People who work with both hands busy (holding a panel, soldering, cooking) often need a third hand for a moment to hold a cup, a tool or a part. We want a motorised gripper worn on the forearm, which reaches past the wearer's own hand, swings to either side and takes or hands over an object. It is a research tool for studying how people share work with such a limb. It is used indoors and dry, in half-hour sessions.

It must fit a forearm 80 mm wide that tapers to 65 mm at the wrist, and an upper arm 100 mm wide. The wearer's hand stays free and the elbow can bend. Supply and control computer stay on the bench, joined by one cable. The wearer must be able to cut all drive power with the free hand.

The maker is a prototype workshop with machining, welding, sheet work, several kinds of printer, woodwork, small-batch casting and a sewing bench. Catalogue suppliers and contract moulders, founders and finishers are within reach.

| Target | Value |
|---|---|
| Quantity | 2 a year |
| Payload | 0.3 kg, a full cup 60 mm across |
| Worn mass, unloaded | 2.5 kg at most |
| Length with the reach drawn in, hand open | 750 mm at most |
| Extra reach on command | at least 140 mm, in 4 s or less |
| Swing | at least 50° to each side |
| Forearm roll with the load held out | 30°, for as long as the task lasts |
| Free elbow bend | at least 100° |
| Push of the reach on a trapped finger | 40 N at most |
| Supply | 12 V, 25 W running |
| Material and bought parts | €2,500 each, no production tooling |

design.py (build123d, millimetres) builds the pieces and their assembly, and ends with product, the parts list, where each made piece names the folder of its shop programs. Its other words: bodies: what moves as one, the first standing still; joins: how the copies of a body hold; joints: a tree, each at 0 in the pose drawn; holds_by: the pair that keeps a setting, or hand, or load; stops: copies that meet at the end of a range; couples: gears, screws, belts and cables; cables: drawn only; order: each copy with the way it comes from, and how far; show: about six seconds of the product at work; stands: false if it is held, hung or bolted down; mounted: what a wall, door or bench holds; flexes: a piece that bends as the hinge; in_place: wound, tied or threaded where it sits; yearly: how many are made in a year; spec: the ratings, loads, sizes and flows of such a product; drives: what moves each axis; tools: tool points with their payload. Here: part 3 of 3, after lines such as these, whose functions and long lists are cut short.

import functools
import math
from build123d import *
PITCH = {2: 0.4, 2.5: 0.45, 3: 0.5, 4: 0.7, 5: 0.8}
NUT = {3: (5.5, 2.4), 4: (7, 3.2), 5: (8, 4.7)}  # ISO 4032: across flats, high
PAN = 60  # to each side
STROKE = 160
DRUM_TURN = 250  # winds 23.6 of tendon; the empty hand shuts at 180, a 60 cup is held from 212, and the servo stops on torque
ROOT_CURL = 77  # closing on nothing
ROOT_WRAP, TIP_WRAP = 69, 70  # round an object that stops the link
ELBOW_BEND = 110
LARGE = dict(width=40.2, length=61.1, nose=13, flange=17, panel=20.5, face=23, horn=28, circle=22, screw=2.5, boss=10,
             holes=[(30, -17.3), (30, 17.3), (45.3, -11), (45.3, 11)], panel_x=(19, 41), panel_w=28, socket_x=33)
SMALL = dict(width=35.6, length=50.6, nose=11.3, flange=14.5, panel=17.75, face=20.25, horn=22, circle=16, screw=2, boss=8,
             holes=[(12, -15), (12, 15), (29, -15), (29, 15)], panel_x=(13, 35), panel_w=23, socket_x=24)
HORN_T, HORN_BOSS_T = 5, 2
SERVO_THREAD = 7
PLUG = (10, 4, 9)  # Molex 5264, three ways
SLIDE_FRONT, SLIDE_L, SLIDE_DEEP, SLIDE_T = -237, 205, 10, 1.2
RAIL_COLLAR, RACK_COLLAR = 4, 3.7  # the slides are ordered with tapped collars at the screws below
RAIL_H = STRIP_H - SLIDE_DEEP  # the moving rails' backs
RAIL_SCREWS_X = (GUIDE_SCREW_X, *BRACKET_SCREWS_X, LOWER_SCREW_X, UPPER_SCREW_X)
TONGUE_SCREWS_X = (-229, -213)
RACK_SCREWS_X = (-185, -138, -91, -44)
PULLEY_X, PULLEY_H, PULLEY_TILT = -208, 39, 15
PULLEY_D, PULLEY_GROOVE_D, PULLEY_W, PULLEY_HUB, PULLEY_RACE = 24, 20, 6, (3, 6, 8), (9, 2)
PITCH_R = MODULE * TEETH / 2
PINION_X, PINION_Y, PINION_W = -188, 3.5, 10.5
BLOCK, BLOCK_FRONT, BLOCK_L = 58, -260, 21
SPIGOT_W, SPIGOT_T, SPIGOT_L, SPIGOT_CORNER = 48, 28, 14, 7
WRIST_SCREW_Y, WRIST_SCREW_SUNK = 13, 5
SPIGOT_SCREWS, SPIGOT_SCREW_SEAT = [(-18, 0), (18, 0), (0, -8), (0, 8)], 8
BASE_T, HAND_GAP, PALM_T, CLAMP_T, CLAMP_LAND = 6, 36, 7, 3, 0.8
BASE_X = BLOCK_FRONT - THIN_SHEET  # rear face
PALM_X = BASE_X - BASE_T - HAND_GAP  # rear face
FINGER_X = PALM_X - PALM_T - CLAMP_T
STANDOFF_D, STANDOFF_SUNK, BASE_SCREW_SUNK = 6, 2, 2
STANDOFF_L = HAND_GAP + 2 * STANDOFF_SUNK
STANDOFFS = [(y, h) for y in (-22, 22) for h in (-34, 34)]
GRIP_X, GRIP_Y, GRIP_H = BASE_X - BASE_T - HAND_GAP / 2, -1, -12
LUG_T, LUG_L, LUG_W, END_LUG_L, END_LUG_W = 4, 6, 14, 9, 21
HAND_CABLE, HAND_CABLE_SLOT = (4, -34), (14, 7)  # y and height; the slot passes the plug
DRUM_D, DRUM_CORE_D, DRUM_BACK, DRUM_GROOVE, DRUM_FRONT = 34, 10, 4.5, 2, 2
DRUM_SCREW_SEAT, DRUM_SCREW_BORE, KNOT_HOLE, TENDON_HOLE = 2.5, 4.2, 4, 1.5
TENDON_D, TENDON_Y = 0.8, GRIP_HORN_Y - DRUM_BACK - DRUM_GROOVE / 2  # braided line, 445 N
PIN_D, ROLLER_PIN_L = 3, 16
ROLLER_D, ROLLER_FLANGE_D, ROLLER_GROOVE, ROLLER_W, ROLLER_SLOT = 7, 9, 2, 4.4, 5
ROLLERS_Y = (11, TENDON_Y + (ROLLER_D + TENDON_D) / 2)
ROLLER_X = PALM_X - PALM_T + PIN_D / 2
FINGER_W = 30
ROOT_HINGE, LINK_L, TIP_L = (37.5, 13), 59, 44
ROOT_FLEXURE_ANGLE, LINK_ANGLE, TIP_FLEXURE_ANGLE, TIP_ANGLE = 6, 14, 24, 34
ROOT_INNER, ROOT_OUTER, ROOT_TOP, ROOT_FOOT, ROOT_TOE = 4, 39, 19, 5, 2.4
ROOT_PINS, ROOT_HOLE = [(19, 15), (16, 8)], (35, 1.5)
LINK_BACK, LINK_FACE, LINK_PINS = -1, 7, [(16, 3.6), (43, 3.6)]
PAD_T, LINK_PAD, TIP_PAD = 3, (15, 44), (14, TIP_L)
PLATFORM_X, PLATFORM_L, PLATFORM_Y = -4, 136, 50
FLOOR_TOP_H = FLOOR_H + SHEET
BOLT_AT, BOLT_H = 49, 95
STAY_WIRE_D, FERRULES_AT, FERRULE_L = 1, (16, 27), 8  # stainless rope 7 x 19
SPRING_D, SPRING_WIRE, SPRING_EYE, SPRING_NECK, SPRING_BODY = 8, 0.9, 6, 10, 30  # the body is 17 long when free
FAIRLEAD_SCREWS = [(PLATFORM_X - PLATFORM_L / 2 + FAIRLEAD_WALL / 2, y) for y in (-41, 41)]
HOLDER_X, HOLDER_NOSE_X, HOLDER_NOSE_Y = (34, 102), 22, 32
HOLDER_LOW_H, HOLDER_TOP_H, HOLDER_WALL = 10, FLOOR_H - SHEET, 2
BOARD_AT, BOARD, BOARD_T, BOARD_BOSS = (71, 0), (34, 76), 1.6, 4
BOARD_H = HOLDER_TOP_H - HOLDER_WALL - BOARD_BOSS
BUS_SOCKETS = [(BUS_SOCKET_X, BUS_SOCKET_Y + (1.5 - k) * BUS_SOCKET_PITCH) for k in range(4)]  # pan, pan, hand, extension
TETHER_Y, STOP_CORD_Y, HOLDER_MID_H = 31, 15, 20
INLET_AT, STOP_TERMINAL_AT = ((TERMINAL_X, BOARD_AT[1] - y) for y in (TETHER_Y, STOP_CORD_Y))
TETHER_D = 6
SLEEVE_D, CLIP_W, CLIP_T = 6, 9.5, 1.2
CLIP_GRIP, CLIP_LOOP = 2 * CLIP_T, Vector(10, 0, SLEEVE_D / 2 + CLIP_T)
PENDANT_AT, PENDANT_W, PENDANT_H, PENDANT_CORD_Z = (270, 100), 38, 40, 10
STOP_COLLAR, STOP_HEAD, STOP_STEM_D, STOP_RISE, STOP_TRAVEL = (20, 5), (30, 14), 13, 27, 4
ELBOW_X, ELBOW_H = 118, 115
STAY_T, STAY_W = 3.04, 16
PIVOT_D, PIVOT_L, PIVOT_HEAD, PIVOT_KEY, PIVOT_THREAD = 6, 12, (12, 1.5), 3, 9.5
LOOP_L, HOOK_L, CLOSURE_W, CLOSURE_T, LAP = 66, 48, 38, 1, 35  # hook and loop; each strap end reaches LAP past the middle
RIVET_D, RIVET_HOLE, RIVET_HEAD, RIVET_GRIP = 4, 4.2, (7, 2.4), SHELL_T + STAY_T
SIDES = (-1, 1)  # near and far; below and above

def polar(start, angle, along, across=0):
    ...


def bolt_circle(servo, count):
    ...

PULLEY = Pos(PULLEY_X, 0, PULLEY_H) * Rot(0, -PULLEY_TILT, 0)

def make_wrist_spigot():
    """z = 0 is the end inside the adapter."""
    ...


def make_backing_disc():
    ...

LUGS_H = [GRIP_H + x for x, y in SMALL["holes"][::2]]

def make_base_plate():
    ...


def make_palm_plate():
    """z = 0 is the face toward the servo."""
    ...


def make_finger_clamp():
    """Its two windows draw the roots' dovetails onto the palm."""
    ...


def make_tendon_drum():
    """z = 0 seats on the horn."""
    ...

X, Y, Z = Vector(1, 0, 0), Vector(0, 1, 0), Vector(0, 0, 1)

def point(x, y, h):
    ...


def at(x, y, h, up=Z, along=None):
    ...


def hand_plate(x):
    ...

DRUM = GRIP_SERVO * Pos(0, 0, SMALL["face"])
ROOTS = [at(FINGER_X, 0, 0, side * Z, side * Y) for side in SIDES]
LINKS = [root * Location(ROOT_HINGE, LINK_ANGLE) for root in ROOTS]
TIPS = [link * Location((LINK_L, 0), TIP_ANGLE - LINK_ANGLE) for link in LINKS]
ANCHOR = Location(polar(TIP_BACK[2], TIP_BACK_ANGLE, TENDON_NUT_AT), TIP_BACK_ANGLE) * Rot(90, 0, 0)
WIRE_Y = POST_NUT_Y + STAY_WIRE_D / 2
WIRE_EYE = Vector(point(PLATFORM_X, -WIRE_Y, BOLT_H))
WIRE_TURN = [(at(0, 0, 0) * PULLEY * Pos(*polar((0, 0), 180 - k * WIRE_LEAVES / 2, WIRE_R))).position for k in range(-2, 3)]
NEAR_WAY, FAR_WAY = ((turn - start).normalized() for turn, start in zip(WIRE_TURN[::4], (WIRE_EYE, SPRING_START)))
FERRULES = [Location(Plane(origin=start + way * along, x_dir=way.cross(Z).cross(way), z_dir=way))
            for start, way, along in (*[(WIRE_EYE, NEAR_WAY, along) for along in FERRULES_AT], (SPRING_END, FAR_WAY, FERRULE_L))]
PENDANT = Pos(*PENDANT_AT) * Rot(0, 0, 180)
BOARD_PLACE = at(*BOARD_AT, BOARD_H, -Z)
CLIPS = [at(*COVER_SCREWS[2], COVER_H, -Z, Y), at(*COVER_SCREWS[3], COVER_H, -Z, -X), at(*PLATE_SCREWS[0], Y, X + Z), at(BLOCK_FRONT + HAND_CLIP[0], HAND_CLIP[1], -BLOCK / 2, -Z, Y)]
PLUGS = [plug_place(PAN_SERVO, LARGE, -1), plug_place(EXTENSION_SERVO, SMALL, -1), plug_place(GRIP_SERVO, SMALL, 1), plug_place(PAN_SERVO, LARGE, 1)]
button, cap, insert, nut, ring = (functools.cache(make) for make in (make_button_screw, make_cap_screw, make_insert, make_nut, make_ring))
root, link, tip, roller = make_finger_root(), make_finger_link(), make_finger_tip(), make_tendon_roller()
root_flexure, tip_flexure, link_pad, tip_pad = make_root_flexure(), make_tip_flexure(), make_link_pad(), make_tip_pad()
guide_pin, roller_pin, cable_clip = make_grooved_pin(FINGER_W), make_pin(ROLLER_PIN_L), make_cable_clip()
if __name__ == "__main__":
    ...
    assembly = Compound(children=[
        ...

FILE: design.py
        *[at(x, 0, s * (RAIL_H + SLIDE_T), s * Z) * button(4, 8) for s in SIDES for x in TONGUE_SCREWS_X],  # Tongue screw
        hand_plate(BLOCK_FRONT + SPIGOT_L) * make_wrist_spigot(),  # Wrist spigot-1
        *[at(BLOCK_FRONT + SPIGOT_L / 2, s * WRIST_SCREW_Y, SPIGOT_T / 2) * insert(4, 6) for s in SIDES],  # Insert M4
        *[at(BLOCK_FRONT + SPIGOT_L / 2, s * WRIST_SCREW_Y, BLOCK / 2 - WRIST_SCREW_SUNK) * button(4, 16) for s in SIDES],  # Wrist screw
        hand_plate(BLOCK_FRONT) * make_backing_disc(),  # Backing disc-1
        hand_plate(BASE_X) * make_base_plate(),  # Base plate-1
        *[at(BASE_X, y, h, X) * insert(3, 5) for y, h in SPIGOT_SCREWS],  # Insert M3
        CLIPS[3] * insert(3, 5),  # Insert M3-9
        *[at(x, y, FLOOR_TOP_H, -Z) * insert(3, 5) for x, y in FAIRLEAD_SCREWS],  # Insert M3
        *[at(BLOCK_FRONT + SPIGOT_SCREW_SEAT, y, h, X) * button(3, 16) for y, h in SPIGOT_SCREWS],  # Spigot screw
        *[at(BASE_X - BASE_T + STANDOFF_SUNK, y, h, -X) * ring(3, STANDOFF_D, STANDOFF_L) for y, h in STANDOFFS],  # Standoff
        *[at(BASE_X - BASE_SCREW_SUNK, y, h, X) * button(3, 8) for y, h in STANDOFFS],  # Base screw
        *[at(GRIP_X + SMALL["holes"][1][1], GRIP_Y + SMALL["flange"] + LUG_T, h, Y) * cap(2.5, 10) for h in LUGS_H],  # Lug screw
        DRUM * make_tendon_drum(),  # Tendon drum-1
        *[DRUM * Pos(x, y, DRUM_SCREW_SEAT) * cap(2, 6) for x, y in bolt_circle(SMALL, 4)],  # Drum screw
        hand_plate(PALM_X) * make_palm_plate(),  # Palm plate-1
        *[at(ROLLER_X, y, -ROLLER_PIN_L / 2) * roller_pin for y in ROLLERS_Y],  # Roller pin
        *[at(ROLLER_X, y, -ROLLER_W / 2) * roller for y in ROLLERS_Y],  # Tendon roller
        hand_plate(PALM_X - PALM_T) * make_finger_clamp(),  # Finger clamp-1
        *[at(FINGER_X, y, h, -X) * button(3, 16) for y, h in STANDOFFS],  # Palm screw
        *[place * root for place in ROOTS],  # Finger root
        *[place * link for place in LINKS],  # Finger link
        *[place * tip for place in TIPS],  # Finger tip
        *[place * Location(ROOT_HINGE, ROOT_FLEXURE_ANGLE) * root_flexure for place in ROOTS],  # Root flexure
        *[place * Rot(0, 0, TIP_FLEXURE_ANGLE - TIP_ANGLE) * tip_flexure for place in TIPS],  # Tip flexure
        *[place * link_pad for place in LINKS],  # Finger link pad
        *[place * tip_pad for place in TIPS],  # Finger tip pad
        *[place * Pos(x, y, -FINGER_W / 2) * guide_pin for places, pins in ((ROOTS, ROOT_PINS), (LINKS, LINK_PINS)) for place in places for x, y in pins],  # Guide pin
        *[place * ANCHOR * nut(3) for place in TIPS],  # Tendon anchor
    ])


# ---------------------------------------------------------------- product

def copies(name, *numbers):
    return [f"{name}-{k}" for k in numbers]


def first(name, count):
    return copies(name, *range(1, count + 1))


def made(name, material, finish, **more):
    return {name: {"folder": name.lower().replace(" ", "_"), "material": material, "finish": finish, **more}}


def thread(d, start, end):
    return {"male": False, "d": d, "pitch": PITCH[d], "from": list(start), "to": list(end)}


def case_threads(servo):
    return [thread(2.5, (x, y, s * servo["flange"]), (x, y, s * (servo["flange"] - SERVO_THREAD))) for x, y in servo["holes"] for s in SIDES]


def horn_threads(servo):
    return [thread(servo["screw"], (x, y, servo["face"]), (x, y, servo["face"] - HORN_T)) for x, y in bolt_circle(servo, 8)]


def put(names, way, travel=30, **more):
    return {"put": [names] if isinstance(names, str) else names, "from": list(way), "travel": travel, **more}


def both(name, way=Y, each=1, travel=30, start=1):
    """The near copies from one side, then the far ones from the other."""
    return [put(copies(name, *range(start + k * each, start + (k + 1) * each)), s * way, travel) for k, s in enumerate(SIDES)]


def cable(d, finish, *points):
    """Points are (body, place) or (body, place, direction)."""
    places = [Vector(p[1]) for p in points]
    ways = [Vector(p[2]) if len(p) > 2 else (places[min(k + 1, len(places) - 1)] - places[k]).normalized() + (places[k] - places[k - 1]).normalized() if 0 < k < len(places) - 1
            else places[k or 1] - places[(k or 1) - 1] for k, p in enumerate(points)]
    return {"d": d, "finish": finish, "through": [[p[0], list(place), list(way.normalized())] for p, place, way in zip(points, places, ways)]}


def spot(place, x, y, z=0):
    return (place * Pos(x, y, z)).position


def plug_end(k):
    return spot(PLUGS[k], 0, 0, PLUG[2])


def from_socket(k):
    """Out of a socket of the bus board and down through the cover."""
    return [("frame", spot(BOARD_PLACE, *BUS_SOCKETS[k], z), -Z) for z in (BOARD_T, BOARD_H - HOLDER_LOW_H)]


def clipped(body, k, way):
    return (body, spot(CLIPS[k], *CLIP_LOOP), way)


def from_terminal(place, y):
    """From a screw terminal of the bus board out through its bushing."""
    return [("frame", spot(BOARD_PLACE, *place, BOARD_T), (1, 0, -0.5)), *[("frame", point(HOLDER_X[1] + x, y, HOLDER_MID_H), X) for x in (-10, 10)]]


def pan_lead(k, plug):
    """The pan servo's two leads are equally long, and hang side by side under the slides."""
    y, inner = BOARD_AT[1] - BUS_SOCKETS[k][1], 3 * k
    return cable(2.2, "black plastic", *from_socket(k), ("frame", point(61, y, -18), -Z), ("frame", point(48, y, -40)), ("frame", point(0, inner - 26, -44)), ("frame", point(-66, inner - 28, -44)),
                 ("frame", point(inner - 102, -6, -44)), ("frame", point(-60, 12 - inner, -44)), ("frame", point(0, 8 - inner, -44)), ("frame", plug_end(plug) + (-12, 0, -19)), ("frame", plug_end(plug), Z))


def tendon(k):
    name, reach = ("near", "far")[k], (PIN_D + TENDON_D) / 2
    round_roller = (ROLLER_D + TENDON_D) / 2
    across = [("hand", point(ROLLER_X, ROLLERS_Y[0] + round_roller, 0), X), ("hand", point(ROLLER_X + round_roller, ROLLERS_Y[0], 0), -Y),
              ("hand", point(ROLLER_X - round_roller, ROLLERS_Y[1], -0.5), -Y)] if k else []
    return cable(TENDON_D, "#d8d4c0 plastic",
                 (f"{name} tip", spot(TIPS[k] * ANCHOR, 0, 0, NUT[3][1])), (f"{name} tip", spot(TIPS[k], 23.6, -1.9)), (f"{name} tip", spot(TIPS[k], TIP_PAD[0], 2.5)),
                 (f"{name} link", spot(LINKS[k], LINK_PINS[1][0], LINK_PINS[1][1] - reach)), (f"{name} link", spot(LINKS[k], LINK_PINS[0][0], LINK_PINS[0][1] - reach)),
                 ("hand", spot(ROOTS[k], ROOT_PINS[0][0], ROOT_PINS[0][1] + reach)), ("hand", spot(ROOTS[k], *polar(ROOT_PINS[0], 150, reach))),
                 ("hand", spot(ROOTS[k], ROOT_PINS[1][0] - reach, ROOT_PINS[1][1])), *across,
                 ("hand", point(ROLLER_X, TENDON_Y, 0.5 - k), X), ("hand", point(PALM_X, TENDON_Y, -1.5 - k / 2)),
                 *[(body, point(GRIP_X + x, TENDON_Y + (k - 0.5) * TENDON_D, GRIP_H + h)) for body, angle in (("hand", 78), ("drum", 70)) for x, h in [polar((0, 0), angle, (DRUM_CORE_D + TENDON_D) / 2)]])


def stay_wire():
    """From the loose tail through the near ferrules, round the bolt and back, round the pulley, and to a loop in the spring's eye."""
    half, near, far = STAY_WIRE_D / 2, NEAR_WAY, FAR_WAY
    through = lambda k, x, way, ends: [("frame", spot(FERRULES[k], x, 0, z), way) for z in ends]
    outward, inward = (0, FERRULE_L), (FERRULE_L, 0)
    tail = [("frame", WIRE_EYE + near * along - Z * drop) for along, drop in ((57, 22), (50, 12), (43, 3))]
    eye = [("frame", point(PLATFORM_X + x, -WIRE_Y, BOLT_H + h)) for x, h in (polar((0, 0), a, 2.5 + half) for a in (-75, 15, 105))]
    loop = [("frame", spot(FERRULES[2], x, 0, z - FERRULE_L)) for x, z in ((1.2, 0), (0, -1.2), (-1.2, 0))]
    return cable(STAY_WIRE_D, "stainless steel", *tail, *through(1, -half, -near, inward), *through(0, -half, -near, inward), *eye, *through(0, half, near, outward), *through(1, half, near, outward),
                 ("arm", WIRE_TURN[0], near), *[("arm", place) for place in WIRE_TURN[1:-1]], ("arm", WIRE_TURN[-1], -far), *through(2, half, -far, inward), *loop, *through(2, -half, far, outward))


BLACK, WHITE, AMBER = "black plastic", "#ecebe0 plastic", "#d9a94a plastic"
LARGE_SERVO = "Dynamixel MX-64T smart servo actuator, 12 V, 6.0 N m stall, 4.1 A, 63 rpm, 200:1, 12-bit magnetic absolute encoder, driver built in"
SMALL_SERVO = "Dynamixel MX-28T smart servo actuator, 12 V, 2.5 N m stall, 1.4 A, 55 rpm, 193:1, 12-bit magnetic absolute encoder, driver built in"
SLIDE = "stainless ball-bearing slide 35 x 205, opens 160, tapped collars"
STOP_SWITCH = "emergency stop pendant with belt clip, 30 mm mushroom head, latching, twist release, 1 NC, 10 A at 24 V DC"
STAY_PULLEY = f"nylon rope pulley {PULLEY_D} x {PULLEY_W} with ball bearing, groove {PULLEY_GROOVE_D}, bore {PULLEY_HUB[0]}"
BINDING = {"bought": "padded neoprene edge binding 8 mm, cut to length", "material": "foam", "finish": "black fabric"}

# Every screw that does not end in a lock nut has a nylon locking patch, as liquid thread lock would craze the ABS; their names leave it out
FASTENERS = {"Pivot washer": "NYLON M6", "Washer M4": "ISO7089 M4", "Fairlead screw": "ISO7380 M3x10", "Pulley insert": "INSERT M3x4",
             "Side screw": "ISO7380 M3x14", "Side nut": "ISO10511 M3", "Floor screw": "ISO7380 M4x16", "Floor nut": "ISO10511 M4",
             "Holder screw": "ISO7380 M4x20", "Brace bolt": "ISO7380 M5x25", "Brace nut": "ISO7040 M5", "Post bolt": "ISO7380 M5x60", "Post washer": "ISO7089 M5", "Post nut": "ISO4032 M5",
             "Stay nut": "ISO7040 M5", "Servo washer": "ISO7089 M2.5", "Clip screw": "ISO7380 M3x10", "Pinion screw": "ISO7380 M4x8",
             "Holder insert": "INSERT M4x8", "Insert M3": "INSERT M3x5", "Board insert": "INSERT M3x4", "Insert M4": "INSERT M4x6", "Board screw": "ISO7380 M3x6", "Cover screw": "ISO7380 M3x8",
             "Servo screw": "ISO4762 M2.5x12", "Horn screw": "ISO4762 M2.5x10", "Lug screw": "ISO4762 M2.5x10", "Hub screw": "ISO4762 M2x6", "Drum screw": "ISO4762 M2x6",
             "Washer M3": "ISO7089 M3", "Idler screw": "ISO7380 M3x8", "Rail screw": "ISO7380 M4x10", "Bracket screw": "ISO7380 M4x16", "Plate screw": "ISO7380 M3x16",
             "Rack screw": "ISO7380 M3x6", "Tongue screw": "ISO7380 M4x8", "Wrist screw": "ISO7380 M4x16", "Spigot screw": "ISO7380 M3x16", "Base screw": "ISO7380 M3x8",
             "Palm screw": "ISO7380 M3x16", "Idler bearing inner ring": "BEARING 686", "Idler bearing outer ring": "BEARING 686"}
BLACK_FASTENERS = {"Stay rivet": f"RIVET {RIVET_D}x{RIVET_GRIP:g}", "Pivot screw": "ISO7380 M4x8", "Guide screw": "ISO7380 M4x16", "Pulley screw": "ISO7380 M3x12", "Tendon anchor": "ISO4032 M3"}
FINGERS = (("near", 1, -1), ("far", 2, 1))

product = {
    "name": "With two-finger gripper",
    "yearly": 2,
    "pieces": {
        **made("Forearm cuff", "ABS", BLACK), **made("Upper cuff", "ABS", BLACK), **made("Fairlead", "PA12", BLACK),
        **made("Forearm wrap", "foam", "black fabric"), **made("Upper wrap", "foam", "black fabric"), **made("Wrist pad", "foam", "#cfcdc2 foam"),  # the wraps are cut from nylon-faced neoprene
        **made("Forearm lining", "foam", "#cfcdc2 foam"), **made("Upper lining", "foam", "#cfcdc2 foam"), **made("Elbow pad", "foam", "black fabric"), **made("Hinge cover", "foam", "black fabric"),
        **made("Forearm strap", "fabric", "black fabric"), **made("Upper strap", "fabric", "black fabric"), **made("Strap tab", "fabric", "#25272a fabric"),
        "Forearm binding": {**BINDING, "grams": 12}, "Upper binding": {**BINDING, "grams": 11},
        **{f"{side.title()} tape": {"bought": f"sew-on hook-and-loop tape {CLOSURE_W} mm, {side} side, cut to length", "material": "fabric", "finish": "black fabric", "grams": 0.7} for side in ("hook", "loop")},
        "Stay cap": {"bought": f"vinyl end cap for flat bar {STAY_W} x 3", "material": "PVC", "finish": BLACK, "grams": 1.8},
        "Pivot nut": {"bought": "sleeve nut M4 x 12, flat head 12, hexagon socket 3, steel", "material": "mild steel S235", "finish": "zinc steel", "grams": 3.1,
                      "threads": [thread(4, (0, 0, -PIVOT_L), (0, 0, PIVOT_THREAD - PIVOT_L))]},
        **made("Forearm stay", "aluminium 5052-H32", "black paint"), **made("Upper stay", "aluminium 5052-H32", "black paint"),
        **made("Near hinge disc", "PA12", BLACK), **made("Far hinge disc", "PA12", BLACK),
        **made("Side plate", "ABS", BLACK), **made("Floor plate", "ABS", BLACK), **made("Spacer plate", "ABS", BLACK), **made("Holder cover", "ABS", BLACK),
        **made("Corner bracket", "stainless steel 304", "stainless steel"), **made("Servo holder", "ABS", BLACK), **made("Bus board", "FR4", "green plastic"), **made("Stay post", "beech", "beech"),
        **made("Spring tag", "stainless steel 304", "stainless steel"),
        **made("Upper strip", "ABS", BLACK), **made("Lower strip", "ABS", BLACK), **made("Pan idler", "aluminium 6061-T6", "aluminium"),
        **made("Bracket plate", "ABS", BLACK), **made("Motor plate", "ABS", WHITE), **made("Stay guide", "PA12", BLACK),
        **made("Pinion hub", "aluminium 6061-T6", "aluminium"), **made("Pinion", "aluminium 6061-T6", "aluminium"), **made("Rack", "acetal (POM)", BLACK),
        **made("Adapter", "ABS", WHITE), **made("Wrist spigot", "ABS", WHITE), **made("Backing disc", "ABS", BLACK),
        **made("Base plate", "ABS", WHITE), **made("Palm plate", "ABS", WHITE), **made("Finger clamp", "ABS", WHITE),
        **made("Tendon drum", "acetal (POM)", BLACK), **made("Tendon roller", "acetal (POM)", WHITE),
        **made("Finger root", "ABS", WHITE), **made("Finger link", "ABS", WHITE), **made("Finger tip", "ABS", WHITE),
        # Two-part urethane rubber, poured into the printed fingers: Shore 80A for the flexures, 30A for the pads
        **made("Root flexure", "rubber", AMBER), **made("Tip flexure", "rubber", AMBER), **made("Finger link pad", "rubber", AMBER), **made("Finger tip pad", "rubber", AMBER),
        "Pan servo case": {"bought": LARGE_SERVO, "material": "PA6-GF30", "finish": BLACK, "grams": 116, "threads": case_threads(LARGE) + [thread(3, (0, 0, -LARGE["face"] + 0.2), (0, 0, 9 - LARGE["face"]))]},
        "Pan servo horn": {"bought": LARGE_SERVO, "material": "aluminium", "finish": "aluminium", "grams": 10, "threads": horn_threads(LARGE)},
        "Small servo case": {"bought": SMALL_SERVO, "material": "PA6-GF30", "finish": BLACK, "grams": 66, "threads": case_threads(SMALL)},
        "Small servo horn": {"bought": SMALL_SERVO, "material": "aluminium", "finish": "aluminium", "grams": 6, "threads": horn_threads(SMALL)},
        "Bus plug": {"bought": "Molex 5264 keyed plug, 3 ways, 2.5 mm pitch, 3 A", "material": "PA6", "finish": WHITE, "grams": 0.4},
        "Slide fixed rail": {"bought": SLIDE, "material": "stainless steel 304", "finish": "stainless steel", "grams": 92,
                             "threads": [thread(4, (x - SLIDE_FRONT, 0, 0), (x - SLIDE_FRONT, 0, RAIL_COLLAR)) for x in RAIL_SCREWS_X]},
        "Slide moving rail": {"bought": SLIDE, "material": "stainless steel 304", "finish": "stainless steel", "grams": 66,
                              "threads": [thread(3, (x - SLIDE_FRONT, 0, SLIDE_DEEP), (x - SLIDE_FRONT, 0, SLIDE_DEEP - RACK_COLLAR)) for x in RACK_SCREWS_X]},
        "Stop switch housing": {"bought": STOP_SWITCH, "material": "ABS", "finish": "yellow plastic", "grams": 38},
        "Stop switch button": {"bought": STOP_SWITCH, "material": "pa6", "finish": "red plastic", "grams": 6},
        "Stay pulley hub": {"bought": STAY_PULLEY, "material": "bearing steel 100Cr6", "finish": "steel", "grams": 1.5},
        "Stay pulley wheel": {"bought": STAY_PULLEY, "material": "pa66", "finish": BLACK, "grams": 3},
        "Stay spring": {"bought": f"extension spring {SPRING_WIRE} x {SPRING_D}, 18 coils, one long-necked eye of {SPRING_EYE}, 1 N/mm, initial tension 4 N, 34 N at most", "material": "spring steel", "finish": "blackened steel", "grams": 2.3},
        "Strain relief": {"bought": "strain relief bushing, hole 11.1 x 10, round cord 6", "material": "pa6", "finish": BLACK, "grams": 1.17},
        "Cable clip": {"bought": "nylon P-clip for 6 mm cable, 9.5 wide, screw M3", "material": "pa66", "finish": BLACK, "grams": 0.6},
        "Guide pin": {"bought": f"grooved pin {PIN_D} x {FINGER_W}, half-length taper grooves, steel, ISO 8745", "material": "mild steel", "finish": "steel", "grams": 1.65},
        "Roller pin": {"bought": f"ISO2338 {PIN_D}x{ROLLER_PIN_L}"},
        "Stay ferrule": {"bought": "aluminium ferrule for 1 mm wire rope, crimped", "material": "aluminium", "finish": "aluminium", "grams": 0.2},
        "Post tape": {"bought": "black cloth tape 36 mm wide, wrapped", "material": "fabric", "finish": "black fabric", "grams": 1},
        "Standoff": {"bought": f"aluminium round spacer M3 x {STANDOFF_L}, threaded, outside 6", "material": "aluminium", "finish": "aluminium", "grams": 2.4, "threads": [thread(3, (0, 0, 0), (0, 0, STANDOFF_L))]},
        "Brace washer": {"bought": "large or penny washer M5, 20 x 1.2, zinc steel", "material": "mild steel", "finish": "zinc steel", "grams": 2.75},
        "Pinion washer": {"bought": "large or penny washer ISO7093 M4, 12 x 1, zinc steel", "material": "mild steel", "finish": "zinc steel", "grams": 0.8},
        **{name: {"bought": size, **({"finish": "zinc steel"} if size.startswith("ISO") else {})} for name, size in FASTENERS.items()},
        **{name: {"bought": size, "finish": "blackened steel"} for name, size in BLACK_FASTENERS.items()},
    },
    "bodies": {
        "frame": ["Forearm cuff-1"],
        "upper cuff": ["Upper cuff-1", "Upper wrap-1", "Upper lining-1", "Upper binding-1", "Upper strap-1", "Loop tape-2", "Hook tape-2", *first("Upper stay", 2), *first("Stay cap", 2),
                       *copies("Stay rivet", 5, 6, 7, 8), *first("Hinge cover", 2)],
        "button": ["Stop switch button-1"],
        "pulley": ["Stay pulley wheel-1"],
        "arm": ["Upper strip-1", "Lower strip-1", "Pan servo horn-1", "Pan idler-1", "Idler bearing outer ring-1", *first("Horn screw", 12), *first("Slide fixed rail", 2), *first("Rail screw", 3),
                *first("Bracket plate", 2), *first("Bracket screw", 4), "Motor plate-1", *first("Plate screw", 4), "Stay guide-1", "Guide screw-1", "Small servo case-1",
                *copies("Servo screw", 5, 6, 7, 8), "Bus plug-2", "Cable clip-3", "Pulley insert-1", "Stay pulley hub-1", "Pulley screw-1", *copies("Washer M4", 3, 4, 5, 6, 7, 8)],
        "pinion": ["Small servo horn-1", "Pinion hub-1", *first("Hub screw", 4), "Pinion-1", "Pinion washer-1", "Pinion screw-1"],
        "hand": ["Adapter-1", *first("Slide moving rail", 2), "Rack-1", *first("Rack screw", 4), *first("Insert M4", 6), *first("Tongue screw", 4), "Wrist spigot-1", *first("Wrist screw", 2),
                 "Cable clip-4", "Clip screw-3", "Backing disc-1", "Base plate-1", *copies("Insert M3", 5, 6, 7, 8, 9), *first("Spigot screw", 4), *first("Standoff", 4), *first("Base screw", 4), *first("Lug screw", 2),
                 "Small servo case-2", "Bus plug-3", "Palm plate-1", *first("Roller pin", 2), *first("Tendon roller", 2), "Finger clamp-1", *first("Palm screw", 4),
                 *first("Finger root", 2), *first("Guide pin", 4), *first("Root flexure", 2)],
        "drum": ["Tendon drum-1", "Small servo horn-2", *first("Drum screw", 4)],
        **{f"{name} link": [f"Finger link-{k}", f"Finger link pad-{k}", f"Tip flexure-{k}", *copies("Guide pin", 2 * k + 3, 2 * k + 4)] for name, k, s in FINGERS},
        **{f"{name} tip": [f"Finger tip-{k}", f"Finger tip pad-{k}", f"Tendon anchor-{k}"] for name, k, s in FINGERS},
    },
    "joins": [
        # The forearm strap is sewn to its cuff's far wall, the tab to the near wall; the upper strap runs right round. Each closes on top, hook tape on loop tape.
        *[[f"{part} {a}-1", f"{part} {b}-1", how] for part in ("Forearm", "Upper") for a, b, how in (("wrap", "cuff", "glue"), ("lining", "wrap", "glue"), ("binding", "wrap", "sew"), ("strap", "cuff", "sew"))],
        ["Strap tab-1", "Forearm cuff-1", "sew"], ["Wrist pad-1", "Forearm lining-1", "glue"],
        ["Loop tape-1", "Forearm strap-1", "sew"], ["Hook tape-1", "Strap tab-1", "sew"], ["Loop tape-2", "Upper strap-1", "sew"], ["Hook tape-2", "Upper strap-1", "sew"],
        *[[f"Stay cap-{k}", f"Upper stay-{k}", "glue"] for k in (1, 2)],
        *[[f"Elbow pad-{k}", f"{name.title()} hinge disc-1", "glue"] for name, k, s in FINGERS],
        *[[f"Hinge cover-{k}", f"Upper stay-{k}", "glue"] for k in (1, 2)],
        *[[f"Post tape-{k}", f"Stay post-{k}", "glue"] for k in (1, 2)], ["Stay spring-1", "Spring tag-1", "linked"],
        *[[name, "Servo holder-1", "press"] for name in first("Holder insert", 4) + first("Insert M3", 4) + first("Board insert", 3)],
        *[[name, "Base plate-1", "press"] for name in copies("Insert M3", 5, 6, 7, 8)],
        *[[f"Insert M4-{k}", "Adapter-1" if k < 5 else "Wrist spigot-1", "press"] for k in range(1, 7)], ["Insert M3-9", "Adapter-1", "press"],
        *[[name, "Fairlead-1", "press"] for name in copies("Insert M3", 10, 11)], ["Pulley insert-1", "Stay guide-1", "press"],
        *[[name, "Servo holder-1", "snap"] for name in first("Strain relief", 2)],
        ["Idler bearing outer ring-1", "Pan idler-1", "press"],
        *[[plug, case, "press"] for plug, case in zip(first("Bus plug", 4), ("Pan servo case-1", "Small servo case-1", "Small servo case-2", "Pan servo case-1"))],
        *[[f"Tendon anchor-{k}", f"Finger tip-{k}", "glue"] for k in (1, 2)],
        *[[f"Guide pin-{n}", f"Finger root-{(n + 1) // 2}" if n < 5 else f"Finger link-{(n - 3) // 2}", "press"] for n in range(1, 9)],
        *[[f"{soft}-{k}", f"Finger {hard}-{k}", "overmould"] for k in (1, 2) for soft, hard in (("Root flexure", "root"), ("Root flexure", "link"), ("Tip flexure", "link"), ("Tip flexure", "tip"), ("Finger link pad", "link"), ("Finger tip pad", "tip"))],
    ],
    "joints": [
        {"name": "pan", "type": "hinge", "on": "frame", "moves": "arm", "at": point(0, 0, 0), "axis": [0, 0, 1], "range": [-PAN, PAN]},
        {"name": "extension", "type": "slide", "on": "arm", "moves": "hand", "at": point(SLIDE_FRONT, 0, 0), "axis": [-1, 0, 0], "range": [0, STROKE]},
        {"name": "pinion", "type": "hinge", "on": "arm", "moves": "pinion", "at": point(PINION_X, PINION_Y + PINION_W / 2, 0), "axis": [0, 1, 0]},
        {"name": "grip", "type": "hinge", "on": "hand", "moves": "drum", "at": point(GRIP_X, TENDON_Y, GRIP_H), "axis": [0, 1, 0], "range": [0, DRUM_TURN]},
        *[{"name": f"{name} root joint", "type": "hinge", "on": "hand", "moves": f"{name} link", "at": list(LINKS[k - 1].position), "axis": [0, 0, s], "range": [0, ROOT_CURL], "flexes": f"Root flexure-{k}"} for name, k, s in FINGERS],
        *[{"name": f"{name} tip joint", "type": "hinge", "on": f"{name} link", "moves": f"{name} tip", "at": list(TIPS[k - 1].position), "axis": [0, 0, s], "range": [0, TIP_WRAP], "flexes": f"Tip flexure-{k}"} for name, k, s in FINGERS],
        {"name": "brace elbow", "type": "hinge", "on": "frame", "moves": "upper cuff", "at": point(ELBOW_X, 0, ELBOW_H), "axis": [0, -1, 0], "range": [0, ELBOW_BEND], "holds_by": "hand"},  # it follows the wearer's elbow
        {"name": "stay pulley", "type": "hinge", "on": "arm", "moves": "pulley", "at": point(PULLEY_X, 0, PULLEY_H), "axis": list(Plane(PULLEY).z_dir)},
        {"name": "stop switch", "type": "slide", "on": "frame", "moves": "button", "at": [*PENDANT_AT, PENDANT_H + STOP_RISE], "axis": [0, 0, -1], "range": [0, STOP_TRAVEL], "holds_by": ["Stop switch button-1", "Stop switch housing-1"]},
    ],
    "stops": [
        *[{"joint": "extension", "at": end, "between": ["Slide moving rail-1", "Slide fixed rail-1"]} for end in (0, STROKE)],
        *[{"joint": "brace elbow", "at": end, "between": ["Upper stay-1", "Near hinge disc-1"]} for end in (0, ELBOW_BEND)],
    ],
    "couples": [
        {"follows": "pinion", "drive": "extension", "ratio": math.degrees(1 / PITCH_R), "between": ["Pinion-1", "Rack-1"]},
        # One tendon bends both joints of a finger, the softer root first, and the tip goes on once the link meets an object; the fixed shares are those of a grip right round it
        *[{"follows": f"{name} {joint} joint", "drive": "grip", "ratio": curl / DRUM_TURN, "cable": True}
          for name, k, s in FINGERS for joint, curl in (("root", ROOT_WRAP), ("tip", TIP_WRAP))],
    ],
    # Lasting torque is a fifth of stall. The pan servo may give all it has, as it must hold the arm when the wearer's forearm rolls; the grip servo is limited to its lasting torque.
    # The extension servo is limited to a tenth of stall, 28 N: three times the weight of hand and load, within the 30 N that its shaft may bear sideways, and 160 N/cm2 on a finger at the rails' ends.
    "drives": [
        {"joint": "pan", "by": ["Pan servo case-1", "Pan servo horn-1"], "rated": 1.2, "peak": 6.0, "speed": 378},
        {"joint": "extension", "by": ["Small servo case-1", "Small servo horn-1"], "rated": round(500 / PITCH_R), "peak": round(2500 / PITCH_R), "speed": round(math.radians(330) * PITCH_R)},
        {"joint": "grip", "by": ["Small servo case-2", "Small servo horn-2"], "rated": 0.5, "peak": 2.5, "speed": 330},
    ],
    "tools": [{"on": "Finger clamp-1", "at": point(FINGER_X - ROOT_TOP, 0, 0), "payload_kg": 0.3}],
    # One rail: 12 V, 8 A, from a bench supply through the tether (+12 V, ground, data), the inlet fuse F1, the polarity guard Q1 and the stop pendant, which cuts all three drives.
    # When it is released the servos wake with their torque off, until the computer starts them again.
    # Each servo has its driver, encoder, and load and heat sensing inside, and is reached by a three-wire 3 A lead from the bus board. Each lead has a fuse of its own, which the supply can blow:
    #   pan, MX-64, 4.1 A at stall: J3 and J4, two leads side by side, F2 and F3, 2.5 A each; grip, MX-28, 1.4 A: J5, F4, 2 A, sleeved, with slack for the stroke; extension, MX-28, 1.4 A: J6, F5, 2 A, sleeved.
    # The pinion turns 2.9 times in a stroke: its servo counts turns, from a home that it finds at low torque against the slides' stop.
    # There are no brakes and no fans. The computer and its bus adapter stay on the bench.
    "cables": [
        cable(TETHER_D, "black rubber", *from_terminal(INLET_AT, TETHER_Y), ("frame", point(150, 70, 2)), ("frame", point(210, 145, -36)),
              ("frame", [320, 182, TETHER_D / 2], (1, 0.25, 0)), ("frame", [500, 203, TETHER_D / 2], X), ("frame", [585, 165, TETHER_D / 2], (1, -1, 0))),
        cable(TETHER_D, "black rubber", *from_terminal(STOP_TERMINAL_AT, STOP_CORD_Y), ("frame", point(152, 50, 4)), ("frame", point(190, 86, -24)),
              *[("frame", spot(PENDANT, PENDANT_W / 2 + x, 0, PENDANT_CORD_Z), X) for x in (24, 0)]),
        pan_lead(0, 3), pan_lead(1, 0),
        cable(SLEEVE_D, "black fabric", *from_socket(3), ("frame", point(70, 20, -8)), ("frame", point(72, 44, -4), Y), clipped("frame", 0, -X), ("frame", point(20, 112, -28)), ("arm", point(-44, 126, -36)), ("arm", point(-104, 60, -36)),
              ("arm", point(-152, 64, -40)), clipped("arm", 2, Z - X), ("arm", point(-185, 78, -7)), ("arm", point(-172, 82, -1)), ("arm", plug_end(1), -Y)),
        cable(SLEEVE_D, "black fabric", *from_socket(2), ("frame", point(78, -4, -6)), ("frame", point(87, 20, 0)), clipped("frame", 1, Y), ("frame", point(78, 125, -30)), ("frame", point(38, 198, -43)), ("arm", point(-36, 202, -43)),
              ("arm", point(-72, 130, -43)), ("arm", point(-96, 50, -43)), ("arm", point(-170, 22, -42)), clipped("hand", 3, -X), ("hand", point(BASE_X - BASE_T, *HAND_CABLE), -X), ("hand", point(GRIP_X - 4, 30, -24)),
              ("hand", point(GRIP_X - 6, 38, 2)), ("hand", plug_end(2), -Y)),
        tendon(0), tendon(1),  # knotted in the drum and behind their anchors, where their length is set
        # The stay wire is drawn through its near ferrules until the spring has its length, and they are crimped.
        # Its far leg runs over the bracket plate instead of under it, so that its length holds within 4 mm over the whole range
        stay_wire(),
    ],
    "order": [
        *[{"group": f"{name} root", "steps": [put(f"Finger root-{k}", Z), put(copies("Guide pin", 2 * k - 1, 2 * k), s * Z, 35)]} for name, k, s in FINGERS],
        *[{"group": f"{name} link", "steps": [put(f"Finger link-{k}", Z), put(copies("Guide pin", 2 * k + 3, 2 * k + 4), s * Z, 35)]} for name, k, s in FINGERS],
        # The roots pass through the clamp; links and tips are laid beside them in the moulds, and the urethane is poured in from above.
        {"group": "fingers", "steps": [
            put("Finger clamp-1", X), put("@near root", X), put("@far root", X), put("@near link", Z, 35), put("@far link", Z, 35), put(first("Finger tip", 2), Z, 35),
            *[put(first(soft, 2), Z, 35) for soft in ("Root flexure", "Tip flexure", "Finger link pad", "Finger tip pad")],
            *[put(f"Tendon anchor-{k}", (1, s, 0), 10) for name, k, s in FINGERS]]},
        *[{"group": f"roller {k}", "steps": [put(f"Roller pin-{k}", Z), put(f"Tendon roller-{k}", Z)]} for k in (1, 2)],
        {"group": "grip servo", "steps": [put(["Small servo case-2", "Small servo horn-2"], Z), put("Tendon drum-1", -Y), put(first("Drum screw", 4), -Y), put("Bus plug-3", Y)]},
        {"group": "hand", "steps": [
            put("Base plate-1", X), put(copies("Insert M3", 5, 6, 7, 8), X), put(first("Standoff", 4), -X), put(first("Base screw", 4), X), put("@grip servo", -X, 50), put(first("Lug screw", 2), Y, 50),
            put("Palm plate-1", -X), put("@roller 1", -X), put("@roller 2", -X), put("@fingers", -X), put(first("Palm screw", 4), -X),
            put("Backing disc-1", X), put("Wrist spigot-1", X), put(copies("Insert M4", 5, 6), Z), put(first("Spigot screw", 4), X)]},
        {"group": "extension drive", "steps": [
            put(["Small servo case-1", "Small servo horn-1"], Z), put("Pinion hub-1", -Y), put(first("Hub screw", 4), -Y), put("Pinion-1", -Y), put("Pinion washer-1", -Y), put("Pinion screw-1", -Y),
            put("Motor plate-1", Y), put(copies("Servo screw", 5, 6, 7, 8), Y), put("Bus plug-2", Y)]},
        {"group": "pan servo", "steps": [
            put(["Pan servo case-1", "Pan servo horn-1"], Z), put(copies("Bus plug", 1, 4), -Z)]},
        {"group": "idler", "steps": [put("Pan idler-1", Z), put(["Idler bearing inner ring-1", "Idler bearing outer ring-1"], Z)]},
        {"group": "holder", "steps": [
            put("Servo holder-1", Z), put(first("Holder insert", 4), Z), put(first("Insert M3", 4) + first("Board insert", 3), -Z), put("Bus board-1", -Z), put(first("Board screw", 3), -Z),
            put(first("Strain relief", 2), X), put("Holder cover-1", -Z),
            *[put(first(name, 2), -Z) for name in ("Cover screw", "Cable clip", "Clip screw")]]},
        {"group": "upper cuff", "steps": [put("Upper cuff-1", Z), *both("Upper stay"), *both("Stay rivet", Y, 2, 12, 5), put(first("Stay cap", 2), X)]},
        {"group": "fairlead", "steps": [put("Fairlead-1", Z), put(copies("Insert M3", 10, 11), -Z)]},
        put("Adapter-1", Z), *both("Insert M4", Z, 2), *[put(name, -Z) for name in ("Insert M3-9", "Cable clip-4", "Clip screw-3")],
        put(["Slide fixed rail-1", "Slide moving rail-1"], -Z), put(copies("Tongue screw", 1, 2), -Z), put("Rack-1", Z), put(first("Rack screw", 4), Z),
        put(["Slide fixed rail-2", "Slide moving rail-2"], Z), put(copies("Tongue screw", 3, 4), Z),
        put("Lower strip-1", -Z), put("Washer M4-3", -Z), put(copies("Rail screw", 1, 2), -Z), put("@idler", Z), put(copies("Horn screw", 9, 10, 11, 12), -Z), put("@pan servo", Z), put("Washer M3-1", -Z), put("Idler screw-1", -Z),
        put("Upper strip-1", Z), put("Washer M4-4", Z), put(first("Horn screw", 8) + ["Rail screw-3"], Z),
        *both("Bracket plate", Z), *both("Washer M4", Z, 2, start=5), *both("Bracket screw", Z, 2), put("Stay guide-1", Z), put("Guide screw-1", Z),
        *[put(names, Plane(PULLEY).z_dir) for names in ("Pulley insert-1", ["Stay pulley hub-1", "Stay pulley wheel-1"], "Pulley screw-1")],
        put("@extension drive", Y, 70), put("Cable clip-3", Y), put(first("Plate screw", 4), Y),
        put("@holder", X, 40), put(first("Servo washer", 4), Z), put(first("Servo screw", 4), Z), *[put(name, -Z) for name in ("Servo washer-5", "Servo screw-9", "Servo washer-6", "Servo screw-10")],
        put("Spacer plate-1", Z), put("Floor plate-1", Z), put(copies("Holder screw", 1, 2), Z), put("@fairlead", Z), put(first("Fairlead screw", 2), -Z),
        put(first("Corner bracket", 4), Z), put(copies("Holder screw", 3, 4), Z), put(first("Floor screw", 2), -Z), put(first("Floor nut", 2), Z),
        *both("Side plate"), put(first("Side nut", 4), Z), put(copies("Side screw", 1, 3), -Y), put(copies("Side screw", 2, 4), Y),
        put("Forearm cuff-1", Z, 80), put(copies("Brace bolt", 1, 3), Y), put(copies("Brace bolt", 2, 4), -Y),
        *[put(copies(name, k, k + 2), s * Y) for name in ("Brace washer", "Brace nut") for finger, k, s in FINGERS],
        *both("Forearm stay"), *both("Stay rivet", Y, 2, 12),
        *[{"put": [f"Post bolt-{k}"], "path": [[0, -s * 64, 0], [-130, 0, 0]]} for name, k, s in FINGERS], *both("Stay post", travel=60), *both("Post washer"), *both("Post nut"), put("Spring tag-1", Y), *both("Stay nut"),
        {"put": first("Post tape", 2), "in_place": "wound"}, {"put": ["Stay spring-1"], "in_place": "threaded"}, {"put": first("Stay ferrule", 3), "in_place": "threaded"},
        put("Near hinge disc-1", -Y), put("Far hinge disc-1", Y), *both("Pivot washer"),
        put("@upper cuff", X, 60), *both("Pivot nut", -Y, travel=15), *both("Washer M4"), *both("Pivot screw"), *both("Elbow pad", -Y, travel=12), *both("Hinge cover"),
        {"put": ["Forearm wrap-1", "Upper wrap-1"], "in_place": "wound"}, put("Forearm lining-1", -X, 210), put("Upper lining-1", X, 160), put("Wrist pad-1", -X, 80),
        {"put": ["Forearm binding-1", "Upper binding-1"], "in_place": "wound"}, {"put": ["Forearm strap-1", "Upper strap-1"], "in_place": "wound"},
        put(first("Loop tape", 2), X, 45), put(first("Hook tape", 2), X, 45), put("Strap tab-1", Z),
        put(["Stop switch housing-1", "Stop switch button-1"], Y),
        put("@hand", -X), put(first("Wrist screw", 2), Z),
    ],
    "show": [
        {"move": {"pan": PAN}, "seconds": 1},
        {"move": {"extension": STROKE}, "seconds": 1.5},
        {"move": {"grip": DRUM_TURN}, "seconds": 0.8},
        {"move": {"pan": -PAN}, "seconds": 1.5},
        {"move": {"grip": 0}, "seconds": 0.7},
        {"move": {"extension": 0, "pan": 0}, "seconds": 1.5},
    ],
    "stands": False,
    "mounted": ["Forearm cuff-1"],  # the wearer's forearm carries it
    "spec": {"grams": 2000, "size": [640, None, None], "volts": 12, "watts": 25,  # running; 83 W with all three stalled
             "loads": [{"joint": "pan", "newton_metres": 6}, {"joint": "extension", "newtons": round(2500 / PITCH_R)}, {"joint": "grip", "newton_metres": 2.5}]},  # at stall
}
